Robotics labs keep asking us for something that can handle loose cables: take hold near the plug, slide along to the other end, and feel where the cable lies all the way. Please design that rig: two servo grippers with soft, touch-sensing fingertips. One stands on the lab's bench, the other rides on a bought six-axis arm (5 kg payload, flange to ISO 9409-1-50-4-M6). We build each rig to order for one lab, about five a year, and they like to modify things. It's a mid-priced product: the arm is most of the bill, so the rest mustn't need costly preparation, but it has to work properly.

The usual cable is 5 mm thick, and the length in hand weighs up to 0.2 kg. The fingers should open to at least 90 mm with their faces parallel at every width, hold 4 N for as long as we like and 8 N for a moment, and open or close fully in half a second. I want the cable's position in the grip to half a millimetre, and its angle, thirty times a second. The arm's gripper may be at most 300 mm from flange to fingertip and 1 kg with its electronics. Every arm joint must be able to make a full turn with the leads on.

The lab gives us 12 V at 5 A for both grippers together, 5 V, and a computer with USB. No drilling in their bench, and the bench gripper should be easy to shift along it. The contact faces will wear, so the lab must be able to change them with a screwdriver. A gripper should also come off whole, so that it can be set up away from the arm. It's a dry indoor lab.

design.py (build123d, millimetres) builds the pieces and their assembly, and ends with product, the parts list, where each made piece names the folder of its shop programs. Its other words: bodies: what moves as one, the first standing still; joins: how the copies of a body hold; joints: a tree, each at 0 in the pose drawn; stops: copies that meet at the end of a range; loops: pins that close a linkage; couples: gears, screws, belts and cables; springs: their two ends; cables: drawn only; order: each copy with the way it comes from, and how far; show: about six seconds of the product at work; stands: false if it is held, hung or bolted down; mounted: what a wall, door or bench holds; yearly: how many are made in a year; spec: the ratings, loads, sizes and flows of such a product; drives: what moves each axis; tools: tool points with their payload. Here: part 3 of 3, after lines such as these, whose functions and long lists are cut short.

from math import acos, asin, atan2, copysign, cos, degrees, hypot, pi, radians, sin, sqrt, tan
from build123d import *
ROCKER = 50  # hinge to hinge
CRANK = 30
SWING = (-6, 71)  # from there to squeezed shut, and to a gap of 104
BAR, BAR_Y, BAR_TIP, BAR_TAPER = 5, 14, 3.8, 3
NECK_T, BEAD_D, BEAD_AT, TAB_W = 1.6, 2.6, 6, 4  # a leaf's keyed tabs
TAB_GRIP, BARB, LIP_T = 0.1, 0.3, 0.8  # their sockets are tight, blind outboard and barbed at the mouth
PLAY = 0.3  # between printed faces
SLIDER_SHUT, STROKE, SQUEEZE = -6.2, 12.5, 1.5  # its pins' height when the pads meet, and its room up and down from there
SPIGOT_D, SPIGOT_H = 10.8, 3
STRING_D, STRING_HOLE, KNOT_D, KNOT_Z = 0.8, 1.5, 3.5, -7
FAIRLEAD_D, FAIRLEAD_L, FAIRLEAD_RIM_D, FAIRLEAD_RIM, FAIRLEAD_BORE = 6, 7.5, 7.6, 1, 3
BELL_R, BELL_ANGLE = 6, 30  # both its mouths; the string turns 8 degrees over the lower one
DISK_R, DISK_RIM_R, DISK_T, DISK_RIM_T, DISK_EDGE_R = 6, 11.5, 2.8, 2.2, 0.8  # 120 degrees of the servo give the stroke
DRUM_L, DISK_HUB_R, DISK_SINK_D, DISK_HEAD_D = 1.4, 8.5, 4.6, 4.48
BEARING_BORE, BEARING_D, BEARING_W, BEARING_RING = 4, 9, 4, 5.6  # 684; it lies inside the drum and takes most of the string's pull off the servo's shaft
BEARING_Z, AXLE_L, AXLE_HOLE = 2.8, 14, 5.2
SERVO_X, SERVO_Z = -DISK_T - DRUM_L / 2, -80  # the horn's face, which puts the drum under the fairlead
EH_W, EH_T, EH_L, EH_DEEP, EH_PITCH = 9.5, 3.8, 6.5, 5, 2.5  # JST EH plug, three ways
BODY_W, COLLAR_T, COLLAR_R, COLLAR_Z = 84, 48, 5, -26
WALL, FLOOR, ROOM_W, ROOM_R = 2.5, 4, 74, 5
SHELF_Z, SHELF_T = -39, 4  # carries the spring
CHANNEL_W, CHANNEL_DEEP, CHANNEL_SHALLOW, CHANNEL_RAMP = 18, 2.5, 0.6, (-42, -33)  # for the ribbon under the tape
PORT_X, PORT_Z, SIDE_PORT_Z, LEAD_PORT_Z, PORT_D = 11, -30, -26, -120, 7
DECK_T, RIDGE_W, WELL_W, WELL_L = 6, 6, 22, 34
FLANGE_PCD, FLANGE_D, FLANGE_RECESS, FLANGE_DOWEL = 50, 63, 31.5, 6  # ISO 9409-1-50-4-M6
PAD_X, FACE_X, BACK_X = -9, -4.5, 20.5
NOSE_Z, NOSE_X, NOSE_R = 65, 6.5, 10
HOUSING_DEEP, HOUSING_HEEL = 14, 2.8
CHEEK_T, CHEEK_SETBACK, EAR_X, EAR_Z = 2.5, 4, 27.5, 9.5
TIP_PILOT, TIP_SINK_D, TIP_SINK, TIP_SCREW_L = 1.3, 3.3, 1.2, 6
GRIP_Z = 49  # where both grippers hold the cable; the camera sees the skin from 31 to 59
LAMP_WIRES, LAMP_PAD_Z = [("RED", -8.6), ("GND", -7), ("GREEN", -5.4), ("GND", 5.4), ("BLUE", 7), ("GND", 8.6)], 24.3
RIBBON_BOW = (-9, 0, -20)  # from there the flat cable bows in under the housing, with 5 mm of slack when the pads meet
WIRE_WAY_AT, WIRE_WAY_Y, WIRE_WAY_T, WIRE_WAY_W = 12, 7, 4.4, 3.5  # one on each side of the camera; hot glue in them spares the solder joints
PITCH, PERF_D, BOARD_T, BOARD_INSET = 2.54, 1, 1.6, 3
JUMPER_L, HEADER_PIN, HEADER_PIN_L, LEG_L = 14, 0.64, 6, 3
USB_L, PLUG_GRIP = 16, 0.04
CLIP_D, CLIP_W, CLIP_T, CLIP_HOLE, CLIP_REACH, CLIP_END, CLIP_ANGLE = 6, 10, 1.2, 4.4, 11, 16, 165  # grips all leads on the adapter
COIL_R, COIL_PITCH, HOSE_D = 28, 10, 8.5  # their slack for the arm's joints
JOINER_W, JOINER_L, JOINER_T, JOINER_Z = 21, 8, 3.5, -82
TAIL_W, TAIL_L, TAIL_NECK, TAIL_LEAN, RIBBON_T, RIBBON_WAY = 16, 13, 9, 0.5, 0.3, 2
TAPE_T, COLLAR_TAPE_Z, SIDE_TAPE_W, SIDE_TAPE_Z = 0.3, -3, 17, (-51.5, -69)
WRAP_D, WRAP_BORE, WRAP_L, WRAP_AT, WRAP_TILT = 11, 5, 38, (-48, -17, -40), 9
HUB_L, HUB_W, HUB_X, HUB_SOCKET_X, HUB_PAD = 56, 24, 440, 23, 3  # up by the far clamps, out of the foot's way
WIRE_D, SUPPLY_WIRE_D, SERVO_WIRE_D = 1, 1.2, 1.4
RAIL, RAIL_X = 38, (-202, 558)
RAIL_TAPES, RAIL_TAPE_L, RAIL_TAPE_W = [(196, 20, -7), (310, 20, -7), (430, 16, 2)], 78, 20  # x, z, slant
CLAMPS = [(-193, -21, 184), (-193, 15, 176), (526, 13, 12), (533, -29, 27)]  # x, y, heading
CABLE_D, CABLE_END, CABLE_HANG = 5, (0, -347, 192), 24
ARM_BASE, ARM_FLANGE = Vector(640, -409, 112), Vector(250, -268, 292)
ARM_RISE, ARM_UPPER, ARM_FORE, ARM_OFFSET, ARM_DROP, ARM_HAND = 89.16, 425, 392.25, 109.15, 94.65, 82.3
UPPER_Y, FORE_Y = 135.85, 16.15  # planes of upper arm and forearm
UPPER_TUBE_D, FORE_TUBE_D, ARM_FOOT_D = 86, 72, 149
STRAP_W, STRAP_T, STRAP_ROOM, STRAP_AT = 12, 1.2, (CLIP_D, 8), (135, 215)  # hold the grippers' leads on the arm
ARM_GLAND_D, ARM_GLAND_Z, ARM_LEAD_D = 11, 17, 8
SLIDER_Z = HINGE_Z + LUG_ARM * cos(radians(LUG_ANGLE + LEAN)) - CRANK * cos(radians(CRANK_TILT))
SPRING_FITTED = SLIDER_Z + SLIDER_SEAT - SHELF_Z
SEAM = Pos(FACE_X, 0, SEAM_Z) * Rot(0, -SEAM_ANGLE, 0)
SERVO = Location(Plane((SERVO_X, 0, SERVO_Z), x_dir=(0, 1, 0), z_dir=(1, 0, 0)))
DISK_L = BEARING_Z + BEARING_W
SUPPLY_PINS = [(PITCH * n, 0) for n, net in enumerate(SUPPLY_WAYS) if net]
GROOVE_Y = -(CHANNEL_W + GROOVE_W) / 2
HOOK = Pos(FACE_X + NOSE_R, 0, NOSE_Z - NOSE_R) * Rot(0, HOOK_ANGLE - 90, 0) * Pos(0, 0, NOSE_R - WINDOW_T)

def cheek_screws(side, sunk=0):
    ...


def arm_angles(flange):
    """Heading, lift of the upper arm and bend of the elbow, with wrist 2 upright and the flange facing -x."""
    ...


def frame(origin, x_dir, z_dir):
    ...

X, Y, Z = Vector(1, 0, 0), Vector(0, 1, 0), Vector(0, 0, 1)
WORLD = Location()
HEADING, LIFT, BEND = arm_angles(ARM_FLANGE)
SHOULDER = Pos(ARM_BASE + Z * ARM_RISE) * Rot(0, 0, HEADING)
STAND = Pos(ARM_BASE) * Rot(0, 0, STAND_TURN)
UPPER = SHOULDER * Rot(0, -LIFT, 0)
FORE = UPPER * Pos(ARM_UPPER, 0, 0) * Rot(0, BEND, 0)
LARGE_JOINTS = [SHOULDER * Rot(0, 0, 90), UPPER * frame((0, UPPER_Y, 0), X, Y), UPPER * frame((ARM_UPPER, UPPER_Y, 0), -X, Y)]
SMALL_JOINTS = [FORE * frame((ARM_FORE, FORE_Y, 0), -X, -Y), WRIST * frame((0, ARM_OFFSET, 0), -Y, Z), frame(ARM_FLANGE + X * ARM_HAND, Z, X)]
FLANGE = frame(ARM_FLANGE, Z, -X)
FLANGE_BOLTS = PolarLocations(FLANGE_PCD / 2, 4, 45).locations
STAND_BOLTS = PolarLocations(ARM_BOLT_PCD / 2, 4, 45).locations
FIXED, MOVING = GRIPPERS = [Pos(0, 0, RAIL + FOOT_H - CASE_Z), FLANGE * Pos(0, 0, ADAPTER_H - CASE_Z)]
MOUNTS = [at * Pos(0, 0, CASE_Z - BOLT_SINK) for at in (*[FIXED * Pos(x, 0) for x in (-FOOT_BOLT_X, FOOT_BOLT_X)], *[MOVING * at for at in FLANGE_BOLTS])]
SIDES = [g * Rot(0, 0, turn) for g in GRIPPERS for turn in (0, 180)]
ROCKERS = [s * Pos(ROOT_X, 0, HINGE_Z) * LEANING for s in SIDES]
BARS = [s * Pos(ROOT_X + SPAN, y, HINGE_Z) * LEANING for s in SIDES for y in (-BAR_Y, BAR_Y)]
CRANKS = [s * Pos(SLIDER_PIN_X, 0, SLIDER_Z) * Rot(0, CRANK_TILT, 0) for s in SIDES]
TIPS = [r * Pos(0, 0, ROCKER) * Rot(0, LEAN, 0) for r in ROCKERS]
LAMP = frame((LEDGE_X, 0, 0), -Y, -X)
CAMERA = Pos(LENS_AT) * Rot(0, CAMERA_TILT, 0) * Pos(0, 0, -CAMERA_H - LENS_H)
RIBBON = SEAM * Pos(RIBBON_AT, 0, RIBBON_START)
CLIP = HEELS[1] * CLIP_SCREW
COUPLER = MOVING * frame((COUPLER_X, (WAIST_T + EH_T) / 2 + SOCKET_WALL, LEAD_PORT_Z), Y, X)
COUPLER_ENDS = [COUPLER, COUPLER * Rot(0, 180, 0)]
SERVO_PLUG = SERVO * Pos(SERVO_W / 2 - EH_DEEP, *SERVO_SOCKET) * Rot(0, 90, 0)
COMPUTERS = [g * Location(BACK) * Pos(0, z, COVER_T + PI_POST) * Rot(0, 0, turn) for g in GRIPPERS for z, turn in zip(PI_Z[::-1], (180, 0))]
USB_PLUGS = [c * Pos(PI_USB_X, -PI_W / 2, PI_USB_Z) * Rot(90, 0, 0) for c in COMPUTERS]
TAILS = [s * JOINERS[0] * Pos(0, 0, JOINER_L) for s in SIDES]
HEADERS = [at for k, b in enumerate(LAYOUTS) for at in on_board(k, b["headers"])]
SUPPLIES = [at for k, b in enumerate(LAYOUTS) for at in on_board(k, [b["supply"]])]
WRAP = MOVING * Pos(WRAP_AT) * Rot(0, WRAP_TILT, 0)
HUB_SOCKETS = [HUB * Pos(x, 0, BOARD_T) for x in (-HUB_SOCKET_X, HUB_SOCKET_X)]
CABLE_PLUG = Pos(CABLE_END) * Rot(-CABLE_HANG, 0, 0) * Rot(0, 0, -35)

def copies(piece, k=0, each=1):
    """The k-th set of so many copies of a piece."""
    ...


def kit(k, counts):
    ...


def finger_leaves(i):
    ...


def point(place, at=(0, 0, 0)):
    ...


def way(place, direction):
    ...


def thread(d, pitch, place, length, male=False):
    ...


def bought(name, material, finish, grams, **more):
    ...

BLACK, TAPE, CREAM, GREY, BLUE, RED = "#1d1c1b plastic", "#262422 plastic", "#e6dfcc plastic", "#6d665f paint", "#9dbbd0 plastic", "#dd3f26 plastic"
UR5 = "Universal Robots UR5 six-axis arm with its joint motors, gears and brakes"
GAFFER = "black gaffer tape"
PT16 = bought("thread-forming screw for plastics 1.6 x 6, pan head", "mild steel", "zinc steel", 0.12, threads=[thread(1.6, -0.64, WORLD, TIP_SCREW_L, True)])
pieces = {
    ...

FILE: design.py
    "Deck insert": {"bought": "INSERT M4x6"},
    "Base screw": {"bought": "ISO4762 M4x10", "finish": "zinc steel"},
    "Base insert": {"bought": "INSERT M4x6"},
    "Bearer screw": {"bought": "ISO4762 M4x10", "finish": "blackened steel"},
    "Disk axle": {"bought": f"ISO2338 {BEARING_BORE}x{AXLE_L}"},
    "Bearer insert": {"bought": "INSERT M4x6"},
    **{f"Bearing {ring} ring": {"bought": "BEARING 684"} for ring in ("inner", "outer")},
    "Cover screw": {"bought": "ISO7380 M3x8"},
    "Cover insert": {"bought": "INSERT M3x5"},
    "Guide insert": {"bought": "INSERT M3x5"},
    "Servo screw": {"bought": "ISO4762 M2.5x8", "finish": "blackened steel"},
    "Disk screw": {"bought": "ISO10642 M2x5"},  # these, the servo screws and the guide posts are set with threadlocker
    "Computer screw": {"bought": "TAPPING 2.2x6.5"},
    "Shell screw": PT16,
    "Cheek screw": {**PT16, "finish": "blackened steel"},
    "Slider pin": bought("knurled hinge pin 2 x 16", "steel", "stainless steel", 0.4),
    "Rocker pin": bought("knurled hinge pin 2 x 32", "steel", "stainless steel", 0.8),
    "Mount bolt": {"bought": "ISO4762 M6x20"},  # tightened to 2 N m on their washers; the arm adapter's four with threadlocker, the rail foot's two without, as every shift loosens them
    "Mount washer": {"bought": "ISO7089 M6"},
    "Flange dowel": {"bought": "ISO2338 6x12"},
    "Stand bolt": {"bought": "ISO4762 M8x30"},
    "Stand nut": {"bought": "ISO4032 M8", "finish": "zinc steel"},
    "Slot nut": bought("T-slot nut for profile, slot 8, M6, steel", "mild steel", "zinc steel", 13.8, threads=[thread(6, 1, Pos(0, 0, 1.2), 7.6)]),
    "Collar tape": bought(GAFFER, "fabric", TAPE, 1.8),
    "Side tape": bought(GAFFER, "fabric", TAPE, 0.3),
    "Loop tape": bought(GAFFER, "fabric", TAPE, 0.5),
    "Wire wrap": bought(GAFFER, "fabric", TAPE, 2),
    "Wrist tape": bought(GAFFER, "fabric", TAPE, 0.7),
    "Rail tape": bought(GAFFER, "fabric", TAPE, 0.5),
    **{f"{which} strap": bought("hook-and-loop strap, 12 mm", "fabric", TAPE, 2) for which in ("Upper", "Fore")},
    "Bench clamp": bought("ratchet hand clamp, 75 mm", "PA6-GF30", BLACK, 170),
    "Clamp pad": bought("ratchet hand clamp, 75 mm", "PP", RED, 7),
    "Cable plug": bought("HDMI lead's plug", "PVC", RED, 7, prop=True),
    "Cable plug tip": bought("HDMI lead's plug", "mild steel", "zinc steel", 2, prop=True),
    "Arm stand": bought("pedestal for UR5", "aluminium", "#a89f94 paint", 2000),
    "Arm foot": bought(UR5, "aluminium", "aluminium", 600),
    "Arm base joint": bought(UR5, "aluminium", GREY, 3600),
    "Arm upper joint": bought(UR5, "aluminium", GREY, 3600),
    "Arm upper tube": bought(UR5, "aluminium", "aluminium", 1400),
    "Arm elbow": bought(UR5, "aluminium", GREY, 800),
    "Arm fore tube": bought(UR5, "aluminium", "aluminium", 550),
    **{f"Arm {which} wrist": bought(UR5, "aluminium", GREY, 1190) for which in ("first", "second", "third")},
    "Arm large lid": bought(UR5, "ABS", BLUE, 90),
    "Arm small lid": bought(UR5, "ABS", BLUE, 35),
    **{f"Arm {size} ring": bought(UR5, "PP", BLACK, 4) for size in ("large", "small", "tube")},
    **{f"Arm {size} rim": bought(UR5, "aluminium", "aluminium", 3) for size in ("large", "small", "tube")},
    "Arm lid screw": bought(UR5, "steel", "stainless steel", 0.7),
    "Stand wrap": bought("bubble film", "foam", "#d9d2c8 plastic", 8),
    "Arm flange": bought(UR5, "aluminium", "aluminium", 250, threads=[thread(6, 1, at, 10) for at in FLANGE_BOLTS]),
}

MOUNT_BOLTS, MOUNT_WASHERS = [copies(piece, 0, len(MOUNTS)) for piece in ("Mount bolt", "Mount washer")]
NAMES, HOMES = ("fixed", "moving"), ("ground", "hand")
FINGERS = ["fixed right", "fixed left", "moving upper", "moving lower"]
BOARD_KITS = [[f"{size} trimmer board-1", *kit(0, {f"{kind} trimmer": 6, f"{kind} trimmer shaft": 6})] for size, kind in (("Small", "Side"), ("Large", "Top"))]
HEADER_KIT, PLUG_KIT = {"Pin header": 6, "Supply header": 1}, {"Jumper plug": 6, "Supply plug": 1}
CASE_KIT = {"Motor case": 1, "Deck": 1, "Case cover": 1, "Servo": 1, "Servo plug": 1, "Guide post": 2, "Guide insert": 2, "Fairlead": 1, "Spring": 1,
            "Ribbon joiner": 4, "Ribbon tail": 2, "Camera computer": 2, "Computer screw": 8, "USB plug": 2, **HEADER_KIT, **PLUG_KIT,
            "Board spacer": 4, "Board screw": 4, "Board insert": 4, "Deck screw": 4, "Deck insert": 4, "Base screw": 4, "Base insert": 4,
            "Cover screw": 4, "Cover insert": 4, "Servo screw": 4, "Collar tape": 1, "Side tape": 4, "Loop tape": 2,
            "Disk bearer": 1, "Disk axle": 1, "Bearing inner ring": 1, "Bearer insert": 2, "Bearer screw": 2, "Base block": 1, "Lock insert": 2, "Lock screw": 2,
            "Side ribbon": 2, "Short camera cable": 1, "Long camera cable": 1}
TIP_KIT = {"Camera housing": 1, "Fingertip shell": 1, "Gel pad": 1, "Window": 1, "Lamp board": 1, "Mirror": 1, "Camera": 1, "Shell screw": 4, "Cheek screw": 4,
           "Window insert": 2, "Window screw": 2}
LARGE_KIT, SMALL_KIT = [{f"Arm {size} {part}": 1 for part in ("lid", "ring", "rim")} for size in ("large", "small")]
ARM_LINKS = {"shoulder": ["Arm base joint-1", *kit(0, LARGE_KIT)],
             "upper arm": ["Arm upper joint-1", "Arm upper tube-1", "Arm upper joint-2", *kit(1, LARGE_KIT), *kit(2, LARGE_KIT)],
             "forearm": ["Arm elbow-1", "Arm fore tube-1", "Arm tube ring-1", "Arm tube rim-1", "Arm first wrist-1", *kit(0, SMALL_KIT)],
             "first wrist": ["Arm second wrist-1", *kit(1, SMALL_KIT)], "second wrist": ["Arm third wrist-1", *kit(2, SMALL_KIT)], "hand": ["Arm flange-1"]}
for k, link in enumerate(("shoulder", "upper arm", "upper arm", "forearm", "first wrist", "second wrist")):
    ARM_LINKS[link] += copies("Arm lid screw", k, 3)
bodies = {"ground": ["Rail-1"], **ARM_LINKS}
# the wire wrap is wound on the lamp wires, which carry it
bodies["hand"] = ["Arm flange-1", "Arm adapter-1", "Flange dowel-1", "Wire wrap-1", "Wrist tape-1", *MOUNT_BOLTS[2:], *MOUNT_WASHERS[2:], *kit(1, CASE_KIT), *BOARD_KITS[1],
                  "Lead coupler-1", *copies("Servo plug", 2, 2), "Lead clip-1", "Clip insert-1", "Clip screw-1"]
joins, joints, loops, couples, stops, springs, drives, tools, cables = [], [], [], [], [], [], [], [], []
STRAPS = {"upper arm": copies("Upper strap", 0, 2), "forearm": copies("Fore strap", 0, 2)}
for link, straps in STRAPS.items():
    bodies[link] = ARM_LINKS[link] + straps
    joins += [[strap, ARM_LINKS[link][1], "tie"] for strap in straps]


def hinge(name, on, moves, place, axis, limits, **more):
    joints.append({"name": name, "type": "hinge", "on": on, "moves": moves, "at": point(place), "axis": way(place, axis), "range": list(limits), **more})

# The arm's axes: name, place, axis, the two parts that meet there, N m
ARM_AXES = [("arm base", SHOULDER, Z, "Arm foot-1", "Arm base joint-1", 150), ("arm shoulder", LARGE_JOINTS[1], Z, "Arm base joint-1", "Arm upper joint-1", 150),
            ("arm elbow", LARGE_JOINTS[2], Z, "Arm upper joint-2", "Arm elbow-1", 150), ("wrist 1", SMALL_JOINTS[0], -Z, "Arm first wrist-1", "Arm second wrist-1", 28),
            ("wrist 2", SMALL_JOINTS[1], Z, "Arm second wrist-1", "Arm third wrist-1", 28), ("wrist 3", FLANGE, Z, "Arm third wrist-1", "Arm flange-1", 28)]
for (name, place, axis, still, turning, torque), on, moves in zip(ARM_AXES, ["ground", *ARM_LINKS], ARM_LINKS):
    hinge(name, on, moves, place, axis, (-360, 360))
    drives.append({"joint": name, "by": [still, turning], "rated": torque, "peak": torque, "speed": 180, "brake": True})
tools.append({"on": "Arm flange-1", "at": point(FLANGE), "payload_kg": 5})

TRAVEL = [SLIDER_SHUT - SLIDER_Z, SLIDER_SHUT + STROKE - SLIDER_Z]
WINDING = [degrees(t / DISK_R) for t in TRAVEL]
for k, (name, home, g) in enumerate(zip(NAMES, HOMES, GRIPPERS)):
    n, motor_case = k + 1, f"Motor case-{k + 1}"
    bodies[f"{name} disk"] = kit(k, {"Servo horn": 1, "Motor disk": 1, "Disk screw": 4, "Bearing outer ring": 1})
    bodies[f"{name} slider"] = kit(k, {"Slider": 1, "Slider pin": 2})
    hinge(f"{name} servo", home, f"{name} disk", g * SERVO, Z, WINDING)
    joints.append({"name": f"{name} slider", "type": "slide", "on": home, "moves": f"{name} slider", "at": point(g, (0, 0, SLIDER_Z)), "axis": way(g, Z), "range": TRAVEL})
    couples.append({"follows": f"{name} slider", "drive": f"{name} servo", "ratio": radians(DISK_R), "cable": True})
    stops += [{"joint": f"{name} slider", "at": at, "between": pair} for at, pair in zip(TRAVEL, (copies("Gel pad", k, 2), [f"Slider-{n}", f"Guide post-{2 * n - 1}"]))]
    springs.append({"copy": f"Spring-{n}", "from": [home, point(g, (0, 0, SHELF_Z))], "to": [f"{name} slider", point(g, (0, 0, SHELF_Z + SPRING_FITTED))]})
    # 0.6 N m grips with 4.5 N; the servo's current limit is set to 0.9 N m, which grips with 9.3 N
    drives.append({"joint": f"{name} servo", "by": [f"Servo-{n}", f"Servo horn-{n}"], "rated": 0.6, "peak": 3.0, "speed": 462, "brake": False})
    tools.append({"on": f"Gel pad-{2 * n}", "at": point(TIPS[2 * k + 1], (PAD_X, 0, GRIP_Z)), "payload_kg": 0.2})
    # the knurled inserts are melted in, and the tapes hold by their own adhesive
    joins += [[copy, motor_case, "press"] for copy in kit(k, {"Board insert": 4, "Deck insert": 4, "Cover insert": 4, "Guide insert": 2})]
    joins += [[copy, f"Base block-{n}", "press"] for copy in kit(k, {"Base insert": 4, "Lock insert": 2})]
    joins += [[copy, f"Disk bearer-{n}", "press"] for copy in copies("Bearer insert", k, 2)]
    joins += [[f"Disk axle-{n}", copy, "glue"] for copy in kit(k, {"Disk bearer": 1, "Bearing inner ring": 1})] + [[f"Bearing outer ring-{n}", f"Motor disk-{n}", "glue"]]
    joins += [[f"{size} camera cable-{n}", end, "press"] for size, m in (("Long", 2 * n - 1), ("Short", 2 * n)) for end in (f"Ribbon joiner-{2 * m}", f"Camera computer-{m}")]
    joins += [[copy, motor_case, "glue"] for copy in kit(k, {"Fairlead": 1, "Collar tape": 1, "Side tape": 4, "Loop tape": 2})]
    joins += [[copy, seat, "glue"] for copy, seat in zip(copies("Ribbon joiner", k, 4), 2 * [f"Deck-{n}", motor_case])]
    joins += [[copy, BOARD_KITS[k][0], "solder"] for copy in BOARD_KITS[k][1:7] + kit(k, HEADER_KIT)]
    joins.append([f"Supply plug-{n}", f"Supply header-{n}", "press"])
    joins += [[f"Servo plug-{n}", f"Servo-{n}", "press"], [f"Servo plug-{n + 2}", f"Hub socket-{n}", "press"], [f"Hub socket-{n}", "Hub board-1", "solder"],
              [f"Hub pad-{n}", "Hub board-1", "glue"], [f"Hub pad-{n}", "Rail-1", "glue"]]
# plugs hold by their sprung contacts, and flat cables by their joiners' latches
joins += [[f"Jumper plug-{n + 1}", f"Pin header-{n + 1}", "press"] for n in range(len(HEADERS))]
joins += [[f"USB plug-{n + 1}", f"Camera computer-{n + 1}", "press"] for n in range(len(COMPUTERS))]
joins += [[f"Side ribbon-{n + 1}", copy, "press"] for n in range(len(SIDES)) for copy in copies("Ribbon joiner", n, 2)]
joins += [[copy, "Lead coupler-1", "press"] for copy in copies("Servo plug", 2, 2)]
joins += [["Lead coupler-1", "Motor case-2", "glue"], ["Clip insert-1", "Arm adapter-1", "press"], ["Stand wrap-1", "Arm stand-1", "glue"]]
joins += [[copy, "Rail-1", "glue"] for copy in copies("Rail tape", 0, len(RAIL_TAPES))] + [["Flange dowel-1", "Arm flange-1", "press"], ["Wrist tape-1", "Arm flange-1", "glue"]]

BACK_SWING = (-SWING[1], -SWING[0])
for i, finger in enumerate(FINGERS):
    n, home, deck_copy = i + 1, HOMES[i // 2], f"Deck-{i // 2 + 1}"
    inner_roots, inner_tops, outer_roots, outer_tops = finger_leaves(i)
    bodies[f"{finger} crank"] = [f"Crank link-{n}"]
    bodies[f"{finger} rocker"] = [f"Inner rocker-{n}", f"Rocker pin-{n}", *inner_roots]
    bodies[f"{finger} finger"] = [*kit(i, TIP_KIT), *inner_tops]
    hinge(f"{finger} crank", f"{NAMES[i // 2]} slider", f"{finger} crank", CRANKS[i], Y, (-4, 60))
    hinge(f"{finger} rocker", home, f"{finger} rocker", ROCKERS[i], Y, SWING, flexes=inner_roots[0])
    hinge(f"{finger} finger", f"{finger} rocker", f"{finger} finger", TIPS[i], Y, BACK_SWING, flexes=inner_tops[0])
    loops.append({"between": [f"{finger} crank", f"{finger} rocker"], "at": point(CRANKS[i], (0, 0, CRANK)), "axis": way(SIDES[i], Y)})
    joins += [[f"Slider pin-{n}", f"Slider-{i // 2 + 1}", "press"], [f"Rocker pin-{n}", f"Inner rocker-{n}", "press"], [f"Ribbon tail-{n}", f"Ribbon joiner-{2 * n - 1}", "press"]]
    joins += [[pair[0], link, "snap"] for pair, seat in ((inner_roots, deck_copy), (inner_tops, f"Camera housing-{n}")) for link in (seat, f"Inner rocker-{n}")]
    springs += [{"copy": pair[1], "from": [below, point(ROCKERS[i], (0, BAR_Y, z - BEAD_AT))], "to": [above, point(ROCKERS[i], (0, BAR_Y, z + BEAD_AT))]}
                for pair, z, below, above in ((inner_roots, 0, home, f"{finger} rocker"), (inner_tops, ROCKER, f"{finger} rocker", f"{finger} finger"))]
    joins += [[f"{a}-{n}", f"{b}-{n}", "glue"] for a, b in (("Mirror", "Fingertip shell"), ("Lamp board", "Fingertip shell"), ("Camera", "Camera housing"))]
    joins += [[copy, f"Fingertip shell-{n}", "press"] for copy in copies("Window insert", i, 2)] + [[f"Gel pad-{n}", f"Window-{n}", "overmould"]]
    for j, (hand, side, root_leaf, top_leaf) in enumerate(zip(("Left", "Right"), (-1, 1), outer_roots, outer_tops)):
        b, bar_body, cheek_body = 2 * i + j, f"{finger} bar {j + 1}", f"{finger} cheek {j + 1}"
        bodies[bar_body], bodies[cheek_body] = [f"Outer bar-{b + 1}", root_leaf], [f"{hand} cheek-{n}", top_leaf]
        hinge(bar_body, home, bar_body, BARS[b], Y, SWING, flexes=root_leaf)
        hinge(cheek_body, bar_body, cheek_body, BARS[b] * Pos(0, 0, ROCKER), Y, BACK_SWING, flexes=top_leaf)
        loops += [{"between": [cheek_body, f"{finger} finger"], "at": point(TIPS[i] * at), "axis": way(SIDES[i], Y)} for at in cheek_screws(side, (TIP_SINK + CHEEK_T) / 2)]
        joins += [[root_leaf, deck_copy, "snap"], [root_leaf, f"Outer bar-{b + 1}", "snap"], [top_leaf, f"Outer bar-{b + 1}", "snap"], [top_leaf, f"{hand} cheek-{n}", "snap"]]
bodies[f"{FINGERS[3]} finger"].append("Ribbon fold-1")  # it runs on to its joiner, and unrolls as the finger moves
joins.append(["Ribbon fold-1", "Camera housing-4", "glue"])


def put(what, place=WORLD, direction=Z, travel=30):
    return {"put": [what] if isinstance(what, str) else what, "from": way(place, direction), "travel": travel}


def led_in(what, place, *moves):
    """Put by several moves, given from its place outward."""
    return {"put": [what], "path": [[move.length * v for v in way(place, move)] for move in moves]}


def fingertip_steps(i):
    n, tip, shell_screw = i + 1, TIPS[i], copies("Shell screw", i, 4)
    return [
        {"group": f"pad {n}", "steps": [{"put": [f"Window-{n}"]}, put(f"Gel pad-{n}", tip, Z - X)]},
        {"group": f"sensor {n}", "steps": [{"put": [f"Fingertip shell-{n}"]}, put(copies("Window insert", i, 2), tip, -X),
                                           led_in(f"Mirror-{n}", tip, Z * 3 - X, X * -30), put(f"Lamp board-{n}", tip, -X)]},
        {"group": f"fingertip {n}", "steps": [{"put": [f"Camera housing-{n}"]}, put(f"Camera-{n}", tip * CAMERA), put(f"@sensor {n}", tip * SEAM),
                                              put(shell_screw[:2], tip), put(shell_screw[2:], tip, -Z),
                                              {**put(f"@pad {n}", tip * HOOK), "turn": {"at": point(tip, (FACE_X + NOSE_R, 0, NOSE_Z - NOSE_R)), "axis": way(tip, Y), "angle": 2.5}},
                                              put(copies("Window screw", i, 2), tip, -X)]}]


def finger_steps(i):
    """Each leaf is set into the pocket beside its socket, and pushed outward until it snaps home."""
    n, lean, side, joiners = i + 1, ROCKERS[i], SIDES[i], copies("Ribbon joiner", i, 2)
    inner_roots, inner_tops, outer_roots, outer_tops = finger_leaves(i)
    inward, lift, away = [hand * (BAR + LIP_T + PLAY / 2) for hand in (Y, -Y)], Z * BEAD_AT, X * ROCKER
    steps = [put(f"Inner rocker-{n}", lean, X), put(f"Rocker pin-{n}", side, Y, 40), *[led_in(leaf, lean, slide, lift, away) for leaf, slide in zip(inner_roots, inward)],
             led_in(inner_tops[0], lean, inward[0], away), *fingertip_steps(i), led_in(f"@fingertip {n}", lean, -inward[0], lift, away),
             led_in(inner_tops[1], lean, inward[1], -lift, away)]
    for j, (hand, slide) in enumerate(zip(("Left", "Right"), inward)):
        b = 2 * i + j + 1
        steps += [{"group": f"bar {b}", "steps": [{"put": [f"Outer bar-{b}"]}, put([outer_roots[j], outer_tops[j]], lean, slide)]}, led_in(f"@bar {b}", lean, slide, lift, away),
                  put(f"{hand} cheek-{n}", lean, -slide), put(copies("Cheek screw", b - 1, 2), lean, -slide)]
    return [*steps, put(joiners[0], side, X), put(f"Ribbon tail-{n}", side, travel=10), put(joiners[1], side, X)]


def bench_steps(k):
    """A whole gripper, built and tried on the bench."""
    n, g, board = k + 1, GRIPPERS[k], BOARD_KITS[k]
    cranks, through_hatch = copies("Crank link", k, 2), [[12 * v for v in way(g, X)], [60 * v for v in way(g, Y)]]
    return [
        {"group": f"case {n}", "steps": [{"put": [f"Motor case-{n}"]}, put(kit(k, {"Deck insert": 4, "Guide insert": 2}), g),
                                         put(copies("Board insert", k, 4), g, -Y), put(copies("Cover insert", k, 4), g, Y), put(f"Fairlead-{n}", g, travel=45)]},
        {"put": [f"Base block-{n}"]}, put(copies("Base insert", k, 4), g), put(copies("Lock insert", k, 2), g, Y),
        put(f"@case {n}", g), put(copies("Base screw", k, 4), g, travel=135),
        {"group": f"axle {n}", "steps": [{"put": [f"Disk axle-{n}"]}, put(kit(k, {"Bearing inner ring": 1, "Bearing outer ring": 1}), g, X)]},
        {"group": f"winch {n}", "steps": [{"put": [f"Servo-{n}", f"Servo horn-{n}"]}, put(f"Motor disk-{n}", g, X), put(copies("Disk screw", k, 4), g, X),
                                          put(f"@axle {n}", g, X)]},
        {"put": [f"@winch {n}"], "path": through_hatch}, put(copies("Servo screw", k, 4), g, -Y),
        {"group": f"bearer {n}", "steps": [{"put": [f"Disk bearer-{n}"]}, put(copies("Bearer insert", k, 2), g, -Y)]},
        {"put": [f"@bearer {n}"], "path": through_hatch}, put(copies("Bearer screw", k, 2), g, -Y),
        put(f"Servo plug-{n}", g, Y), put(f"Deck-{n}", g), put(copies("Deck screw", k, 4), g), put(f"Spring-{n}", g, travel=45),
        {"group": f"slider {n}", "steps": [{"put": [f"Slider-{n}"]}, put(cranks, g),
                                           *[put(f"Slider pin-{i + 1}", SIDES[i], Y) for i in (2 * k, 2 * k + 1)]]},  # from opposite sides, plain end first
        put(f"@slider {n}", g, travel=35), put(copies("Guide post", k, 2), g, travel=65), *finger_steps(2 * k), *finger_steps(2 * k + 1),
        put(f"Case cover-{n}", g, Y), put(copies("Cover screw", k, 4), g, Y), put(copies("Camera computer", k, 2), g, Y), put(copies("Computer screw", k, 8), g, Y),
        {"put": kit(k, {"Side ribbon": 2, "Short camera cable": 1, "Long camera cable": 1}), "in_place": "threaded"},
        *[{"put": [tape], "in_place": "wound"} for tape in kit(k, {"Collar tape": 1, "Side tape": 4})],
        *[put(f"Loop tape-{i + 1}", SIDES[i], X) for i in (2 * k, 2 * k + 1)],
        {"group": f"board {n}", "steps": [{"put": board[:1]}, *[put(list(pair), g, -Y) for pair in zip(board[1:7], board[7:])], *[put(h, g, -Y) for h in kit(k, HEADER_KIT)]]},
        put(copies("Board spacer", k, 4), g, -Y), put(f"@board {n}", g, -Y), put(copies("Board screw", k, 4), g, -Y),
        *[put(plug, g, -Y) for plug in kit(k, PLUG_KIT)]]


def gripper_steps(k):
    n, g = k + 1, GRIPPERS[k]
    return [{"group": f"gripper {n}", "steps": bench_steps(k)}, put(f"@gripper {n}", g), put(copies("Lock screw", k, 2), g, Y),
            *[put(f"USB plug-{i + 1}", USB_PLUGS[i], travel=12) for i in (2 * k, 2 * k + 1)]]


CLAMP_KITS = [kit(k, {"Bench clamp": 1, "Clamp pad": 1}) for k in range(len(CLAMPS))]
order = [
    {"put": ["Rail-1"]}, put("Slot nut-2", direction=-X, travel=285), put("Slot nut-1", direction=-X, travel=210),
    *[put(parts, travel=50) for parts in CLAMP_KITS],
    put("Rail foot-1"), put(MOUNT_WASHERS[:2]), put(MOUNT_BOLTS[:2]), *gripper_steps(0),
    put(copies("Hub pad", 0, 2)), {"group": "hub", "steps": [{"put": ["Hub board-1"]}, put(copies("Hub socket", 0, 2))]}, put("@hub"),
    put(copies("Servo plug", 1, 2)), put(copies("Rail tape", 0, len(RAIL_TAPES)), direction=-Y),
    put("Arm stand-1"), put(["Arm foot-1", *[copy for link in ARM_LINKS.values() for copy in link]]),
    put(copies("Stand bolt", 0, 4), direction=-Z, travel=35),
    *[{"put": [f"Stand nut-{k + 1}"], "path": [[0, 0, 10], [60 * v for v in way(STAND * at, X)]]} for k, at in enumerate(STAND_BOLTS)],
    put("Flange dowel-1", FLANGE), {"group": "adapter", "steps": [{"put": ["Arm adapter-1"]}, put("Clip insert-1", CLIP)]},
    put("@adapter", FLANGE), put(MOUNT_WASHERS[2:], FLANGE), put(MOUNT_BOLTS[2:], FLANGE), *gripper_steps(1),
    put("Lead coupler-1", MOVING, Y), *[put(plug, end, travel=8) for plug, end in zip(copies("Servo plug", 2, 2), COUPLER_ENDS)], put("Lead clip-1", CLIP), put("Clip screw-1", CLIP),
    {"put": ["Ribbon fold-1"], "in_place": "threaded"}, {"put": ["Wire wrap-1", "Wrist tape-1", "Stand wrap-1"], "in_place": "wound"},
    *[{"put": straps, "in_place": "tied"} for straps in STRAPS.values()], put(["Cable plug-1", "Cable plug tip-1"], direction=-Y)]


def via(body, place, *spots):
    """Points of a cable's way; one with six numbers has its direction too."""
    return [[body, point(place, s[:3]), way(place, s[3:]) if len(s) > 3 else None] for s in spots]


def steered(spots):
    """Gives the points that have no direction the one between their neighbours."""
    through = [list(spot) for spot in spots]
    for i, spot in enumerate(through):
        before, here, after = [Vector(through[min(max(j, 0), len(through) - 1)][1]) for j in (i - 1, i, i + 1)]
        spot[2] = spot[2] or way(WORLD, sum((leg.normalized() for leg in (here - before, after - here) if leg.length), Vector()))
    return through


def lead(d, colour, *stretches):
    cables.append({"d": d, "finish": f"{colour} plastic", "through": steered([spot for stretch in stretches for spot in stretch])})


# Supplies, serial adapter, host computer and stop button stand in the cabinet; the stop button cuts the arm and the 12 V rail.
# 12 V, 5 A, with a 3 A fuse on each outlet: each servo (2.3 A at stall, own driver and encoder, no brake) on three wires of 0.34 mm2,
#   one of them its data line; the fixed gripper's go through the hub board, the moving one's through the coupler.
# 5 V, limited to 1 A: two wires to each trimmer board (0.08 A); six trimmers with 150 ohm, which bear a shorted lead, then feed and ground to each colour of the two lamp boards.
# 5 V, 0.5 A a port: USB lead to each camera computer, which feeds and reads its camera through three flat cables and two joiners.
#   The same lead (USB 2.0, 5 m at most, supply cores of 0.2 mm2) takes the pictures from the computer's data socket to the host.
# The arm's motors, brakes and encoders are wired inside it; the lead from its foot goes to its own controller (48 V).
WIRE_COLOURS = [["#b9bdd0", "#8f8fbf", "#e8e4da", "#b9bdd0", "#d9c45a", "#e8e4da", "#c8452f", "#b9bdd0", "#dd9a3c", "#8f8fbf", "#d9c45a", "#e8e4da"],
                3 * ["#c8452f", "#8f93b5"] + 3 * ["#d9c45a", "#b8b8b8"]]
PLUG_TOP, WIRE_X, WIRE_PITCH = PITCH + JUMPER_L, BODY_W / 2 - 0.7, WIRE_D + 0.1
THROAT_Z = SHELF_Z + SPIGOT_H - FAIRLEAD_L + BELL_R * sin(radians(BELL_ANGLE))
STRING_TURN = degrees(asin(DISK_R / (THROAT_Z - SERVO_Z)))


def on_drum(body, g, *angles):
    return [spot for angle in angles for spot in via(body, g * SERVO * Rot(0, 0, angle), (DISK_R, 0, DISK_T + DRUM_L / 2, 0, 1, 0))]


for k, (name, home, g) in enumerate(zip(NAMES, HOMES, GRIPPERS)):
    # the string, braided polyethylene of 900 N, is knotted behind the disk and in the slider
    lead(STRING_D, "#e8e4da", via(f"{name} disk", g * SERVO, (0, DISK_R + STRING_HOLE / 2, DISK_L, 0, 0, -1)), on_drum(f"{name} disk", g, 110, 150), on_drum(home, g, 270, STRING_TURN),
         via(home, g, (0, 0, THROAT_Z - STRING_D / 2, 0, -tan(radians(STRING_TURN)), 1), (0, 0, SHELF_Z + SPIGOT_H, 0, 0, 1)), via(f"{name} slider", g, (0, 0, SLIDER_Z + KNOT_Z, 0, 0, 1)))
    for w, (colour, (net, pad_x)) in enumerate(zip(WIRE_COLOURS[k], 2 * LAMP_WIRES)):
        i, place = 2 * k + 1 - w // 6, HEADERS[6 * k + w // 2] * Pos(PITCH * (net == "GND"), 0, PLUG_TOP)
        y, u, v, out = WIRE_PITCH * (w % 6 - 2.5), WIRE_PITCH * (w % 6 // 2 - 1), WIRE_PITCH * (w % 2 - 0.5), 1 if w >= 6 else -1
        start, groove = (g.inverse() * place).position, (out * ((BODY_W - CHANNEL_DEEP) / 2 + v), GROOVE_Y + u)
        if name == "fixed":  # up the board, through the case's front and out into the groove
            route = via(home, g, (start.X, start.Y - 6, start.Z + 6, 0, 0, 1), (out * 6 + y, -43 + v, PORT_Z + 1), (out * PORT_X + y, -26, PORT_Z, 0, 1, 0),
                        (out * PORT_X + y, -18, PORT_Z, 0, 1, 0), (out * 22, groove[1], PORT_Z + 3 - v, out, 0, 0.3), (out * (ROOM_W / 2 - 1), groove[1], SIDE_PORT_Z - 2 - v, out, 0, 0))
        elif out < 0:  # down through the wrap
            route = [*via(home, g, (-6 + v, -62 - v, start.Z * 0.8 - 15), (-36, -52 + v, -76 + 3 * u)),
                     *via(home, WRAP, (u + 2, -12, -WRAP_L - 11 + v, -0.2, 1, 0), (u, v, -WRAP_L, 0, 0, 1), (u, v, 0, 0, 0, 1)),
                     *via(home, g, (-BODY_W / 2 - v, groove[1], -31, 0.6, 0, 1), (*groove, COLLAR_Z, 0, 0, 1))]
        else:  # over the board's edge and under the loop tape
            route = via(home, g, (19, -57 - v, -82 - u, 1, 0, 0), (37, -42 - v, -78 - u), (45 + v, -19, -92 - u, 0, 1, -0.2),
                        (BODY_W / 2 + v, groove[1], -88, -0.5, 0, 1), (*groove, JOINER_Z, 0, 0, 1))
        way_y = -0.7 * pad_x - copysign(0.3 * WIRE_WAY_Y, pad_x)  # from the collar on, the wires stay outside the ribbon
        lead(WIRE_D, colour, via(home, place, (0, 0, 0, 0, 0, 1)), route,
             via(home, g, (*groove, SIDE_PORT_Z + 3, 0, 0, 1), *[(out * WIRE_X, y - 5, z, 0, 0, 1) for z in (-DECK_T, COLLAR_TAPE_Z)],
                 (out * 43, y - 5, 1.5, out * 0.7, 0, 1), (out * (49 + v), out * way_y, 14, out * -0.2, 0, 1)),
             via(f"{FINGERS[i]} finger", TIPS[i] * SEAM, (WIRE_WAY_AT, way_y, -HOUSING_DEEP - 3, 0, 0, 1), (WIRE_WAY_AT, way_y, -4, 0, 0, 1)),
             via(f"{FINGERS[i]} finger", TIPS[i] * LAMP, (pad_x, LAMP_PAD_Z + PLAY, -5, 0, 0, 1), (pad_x, LAMP_PAD_Z, 0, 0, 0, 1)))
    for i in (2 * k, 2 * k + 1):
        lead(RIBBON_T, "#b8741c", via(f"{FINGERS[i]} finger", TIPS[i] * RIBBON, (0, 0, 0, 0, 0, -1), (0, 0, -7, 0, 0, -1), RIBBON_BOW),
             via(home, TAILS[i], (-TAIL_LEAN, 0, TAIL_L, TAIL_LEAN, 0, -TAIL_L)))


def servo_wire(k, core):
    """One of three, from the servo's plug down the case and out of its port."""
    s = 1.5 * core
    return [*via(HOMES[k], GRIPPERS[k] * SERVO_PLUG, (0, EH_PITCH * core, EH_L, 0, 0, 1), (s - 3, -7.5, EH_L + 5, 0, -1, 0)),
            *via(HOMES[k], GRIPPERS[k], (-18 - s, 17, -92, 0.2, -0.1, -1), (-12 - s / 2, 8, -108 - s), (24, 0, LEAD_PORT_Z - s, 1, 0, 0),
                 (30, 1, LEAD_PORT_Z - s, 1, 0.3, 0), (35.3, 8, LEAD_PORT_Z - s, 0, 1, 0), (35.6, 16, LEAD_PORT_Z - s, 0.2, 1, 0))]


def coil(body, place, turns):
    """Spare length in a self-coiling hose, which pays it out as the joints turn."""
    rise = COIL_PITCH / (2 * pi * COIL_R)
    return [spot for k in range(4 * turns + 1) for spot in via(body, place * Rot(0, 0, 90 * k), (COIL_R, 0, k * COIL_PITCH / 4, 0, 1, rise))]


# Only the clip and the four straps hold the moving gripper's leads. A full turn of every axis takes 780 mm at the wrists,
# 390 at the elbow and 880 at shoulder and base; the three coils hold 1050, 530 and 1050.
COILS = [coil("first wrist", Pos(ARM_FLANGE + Vector(158, 82, -52)) * Rot(0, 0, -110), 6), coil("upper arm", UPPER * frame((ARM_UPPER - 65, 50, 52), Z - Y, -X), 3),
         coil("shoulder", SHOULDER * frame((-105, 40, 35), -Y, -Z), 6)]
STRAPPED = (STRAP_AT[1] + STRAP_W, STRAP_AT[0] - STRAP_W)
ARM_WAY = [*via("hand", CLIP, *[(-CLIP_REACH, side * CLIP_W / 2, CLIP_T + CLIP_D / 2, 0, -1, 0) for side in (1, -1)]),
           *via("hand", FLANGE, (-39, 31, -35, -0.2, 0.3, -1)), *via("second wrist", FLANGE, (-48, 52, -90, -0.1, 0.3, -1)), *COILS[0],
           *via("first wrist", FLANGE, (29, 38, -180, 1, -0.3, -0.3)),
           *via("forearm", FORE, (ARM_FORE - 43, FORE_Y - 16, -42), (ARM_FORE - 70, FORE_Y - 40, -14),
                *[(x, FORE_Y - (FORE_TUBE_D + CLIP_D) / 2, 0, -1, 0, 0) for x in STRAPPED], (75, FORE_Y - 52, -30)), *COILS[1],
           *via("upper arm", UPPER, *[(x, UPPER_Y - (UPPER_TUBE_D + CLIP_D) / 2, 0, -1, 0, 0) for x in STRAPPED], (78, 78, 45)), *COILS[2],
           *via("ground", Pos(ARM_BASE), *[(ARM_FOOT_D / 2 + 40, -60, z, 0, 0, -1) for z in (-30, -ARM_BASE.Z)])]
ARM_WAY = steered(ARM_WAY)


def along_arm(u, v):
    """The lead that lies at that place in the bundle, from the clip to the arm's stand."""
    across, spots = Vector(way(CLIP, X)), []
    for body, at, direction in ARM_WAY:
        ahead = Vector(direction)
        axis = Vector(spots[-1][2] if spots else direction).cross(ahead)
        if axis.length > 0.001:
            across = across.rotate(Axis((0, 0, 0), axis), ahead.get_angle(Vector(spots[-1][2])))
        spots.append([body, point(WORLD, Vector(at) + across * u + ahead.cross(across) * v), direction])
    return spots


def along_rail(side, z, start, end):
    """In the rail's front or back slot, and over the bench's edge."""
    out, y = 1 if end > start else -1, side * (RAIL / 2 - 2)
    return via("ground", WORLD, (start, y, RAIL / 2 + z, out, 0, 0), (end, y, RAIL / 2 + z, out, 0, 0), (end + out * (18 + z), y, 0, 0, 0, -1))


# The fixed gripper's leads lie in bows on the bench, which let it shift by 450 mm along the rail.
HUB_PLUG_TOP = 1 + EH_L
for core in (-1, 0, 1):  # ground, 12 V and data
    lead(SERVO_WIRE_D, "#1a1a1a", servo_wire(0, core),
         via("ground", Pos(0, 0, -2 * core), (56, 26, 61), (90, 48, 25), (140, 95, 6, 1, 0.7, 0), (235, 140, 6), (335, 105, 6), (385, 60, 22), (408, 22, 60)),
         via("ground", HUB_SOCKETS[0], (0, EH_PITCH * core, HUB_PLUG_TOP, 0, 0, -1)))
    lead(SERVO_WIRE_D, "#1a1a1a", servo_wire(1, core), via("hand", COUPLER, (0, -1.5 * core, 22, 0, 0, -1), (0, -EH_PITCH * core, HUB_PLUG_TOP, 0, 0, -1)))
    lead(SERVO_WIRE_D, "#1a1a1a", via("hand", COUPLER, (0, -EH_PITCH * core, -HUB_PLUG_TOP, 0, 0, -1), (0, -1.5 * core, -35, 0, 0, -1)), along_arm(0.7 * core, 2.1 if core else -1.6))
    lead(SERVO_WIRE_D, "#1a1a1a", via("ground", HUB_SOCKETS[1], (0, EH_PITCH * core, HUB_PLUG_TOP, 0, 0, 1), (5, 1.5 * core - 2, HUB_PLUG_TOP + 5, 1, -0.6, 0),
                                      (14 + 1.5 * core, -22, -4, 0.4, 0, -1), (34, -22, 1.5 * core - 22, 1, 0.2, -0.1)), along_rail(-1, 1.6 + 1.5 * core, HUB_X + 92, RAIL_X[1]))
for core, colours in enumerate((("#dd9a3c", "#1f3a30"), ("#d9c45a", "#1a1a1a"))):  # 5 V and ground to each trimmer board
    s, plug, bundled = 1.3 * core, (*SUPPLY_PINS[core], PLUG_TOP, 0, 0, 1), along_arm(2.3 * core - 1.15, -2.1)
    lead(SUPPLY_WIRE_D, colours[0], via("ground", SUPPLIES[0], plug), via("ground", FIXED, (12 - s, -60, -50, 0.1, 0, -1), (18 - s, -48, -100)),
         via("ground", WORLD, (32 - s, -86, 26 - s), (70, -130, 6 - s, 1, -0.2, 0), (125, -85, 6 - s), (138, -21, 17.6 - s, 1, 0.6, 0)),
         along_rail(-1, -1.4 - s, 150, RAIL_X[1]))
    lead(SUPPLY_WIRE_D, colours[1], via("hand", SUPPLIES[1], plug),
         via("hand", MOVING * Pos(-s, 0), (-28, -59, -108), (-33, -42, -117), (-38, -15, -128), (-37, 12, -124, 0, 1, 0)),
         bundled[:2], via("hand", FLANGE * Pos(-s, 0), (-41, 13, -25), (-50, 3, -58)), bundled[3:])
lead(3.5, "#1a1a1a", via("ground", USB_PLUGS[0], (0, 0, USB_L, 0, 0, 1), (18, 2, USB_L + 15, 1, 0.2, 0), (36, 4, USB_L, 0.1, 0, -1)),
     via("ground", WORLD, (58, 33, 105), (72, 50, 50), (120, 110, 6, 1, 0.8, 0), (235, 165, 6), (350, 120, 6), (430, 55, 8), (455, 24, 17.1, 1, -0.3, 0)),
     along_rail(1, -1.9, 475, RAIL_X[1]))
lead(3, "#e8e4da", via("ground", USB_PLUGS[1], (0, 0, USB_L, 0, 0, 1)),      via("ground", WORLD, (-8, 44, 22), (45, 95, 6, 1, 0.8, 0), (110, 130, 6), (235, 188, 6), (365, 140, 6), (447, 72, 8), (475, 25, 21.1, 1, -0.3, 0)),
     along_rail(1, 2.1, 495, RAIL_X[1]))
for hose in COILS:
    lead(HOSE_D, "#1a1a1a", hose)
lead(3, "#e8e4da", via("hand", USB_PLUGS[2], (0, 0, USB_L, 0, 0, 1), (-11, 4, USB_L + 11, -1, 0.4, 0), (-22, 8, USB_L, 0, 0, -1)), via("hand", MOVING, (-15, 41, -85), (-23, 40, -108), (-32, 30, -119)), along_arm(-1.5, 0))
lead(3, "#1a1a1a", via("hand", USB_PLUGS[3], (0, 0, USB_L, 0, 0, 1)), via("hand", MOVING, (-23, 40, -133, -1, 0.7, 0), (-34, 48, -120, 0, 0, 1), (-37, 36, -109, 0, -1, 0)), along_arm(1.5, 0))
lead(ARM_LEAD_D, "#6d665f", via("ground", STAND * Pos(ARM_FOOT_D / 2 + ARM_GLAND_D, 0), (0, 0, ARM_GLAND_Z, 1, 0, 0), (45, 0, -30, 0, 0, -1), (45, 0, -ARM_BASE.Z, 0, 0, -1)))
HELD_X, HELD_Z = point(TIPS[2], (0, 0, GRIP_Z))[0], point(TIPS[0], (0, 0, GRIP_Z))[2]
lead(CABLE_D, "#dd3f26", via("ground", CABLE_PLUG, (0, 0, -35, 0, 0, 1), (0, 0, 0, 0, 0, 1)),
     via("ground", WORLD, (-3, -309, 262), *[(HELD_X, ARM_FLANGE.Y + y, ARM_FLANGE.Z, 0, 1, 0) for y in (-12, 18)], (0, -18, HELD_Z, 0, 1, 0), (0, 16, HELD_Z, 0, 1, 0),
         (-20, 72, 272), (-58, 100, 240), (-90, 130, 186), (-107, 150, 117), (-97, 176, 45), (-52, 192, 5), (0, 177, CABLE_D / 2, 1, 0, 0), (60, 190, CABLE_D / 2)))


def reach_to(y, x=0, z=0, roll=0):
    """The arm's axes with the flange so far from its place."""
    heading, lift, bend = arm_angles(ARM_FLANGE + Vector(x, y, z))
    return {"arm base": heading - HEADING, "arm shoulder": LIFT - lift, "arm elbow": bend - BEND,
            "wrist 1": lift - LIFT - bend + BEND, "wrist 2": HEADING - heading, "wrist 3": roll}


product = {
    "name": "Tactile cable-handling grippers",
    "yearly": 5,
    "pieces": pieces, "bodies": bodies, "joins": joins, "joints": joints, "loops": loops, "couples": couples, "stops": stops,
    "springs": springs, "drives": drives, "tools": tools, "cables": cables, "order": order,
    "show": [{"move": {"moving servo": 105}, "seconds": 0.8},
             {"move": reach_to(100, x=50, z=30, roll=35), "seconds": 0.9},
             {"move": reach_to(215), "seconds": 0.9},
             {"move": {"moving servo": 0}, "seconds": 0.7},
             {"move": {"fixed servo": 105}, "seconds": 0.7},
             {"move": {"fixed servo": 0}, "seconds": 0.7},
             *[{"move": reach_to(y), "seconds": 0.5, "steady": True} for y in (160, 105, 50, 0)]],
    "stands": False,
    "mounted": ["Rail-1", "Arm stand-1", *[parts[0] for parts in CLAMP_KITS]],
    "spec": {"grams": 23850, "volts": 12, "mates": [["Arm adapter-1", f"PCD {FLANGE_PCD}"]],
             "work": [{"drive": f"{name} servo", "by": "motor", "out": f"{name} slider", "travel": STROKE, "newtons": 100, "rated": 3000} for name in NAMES]},
}
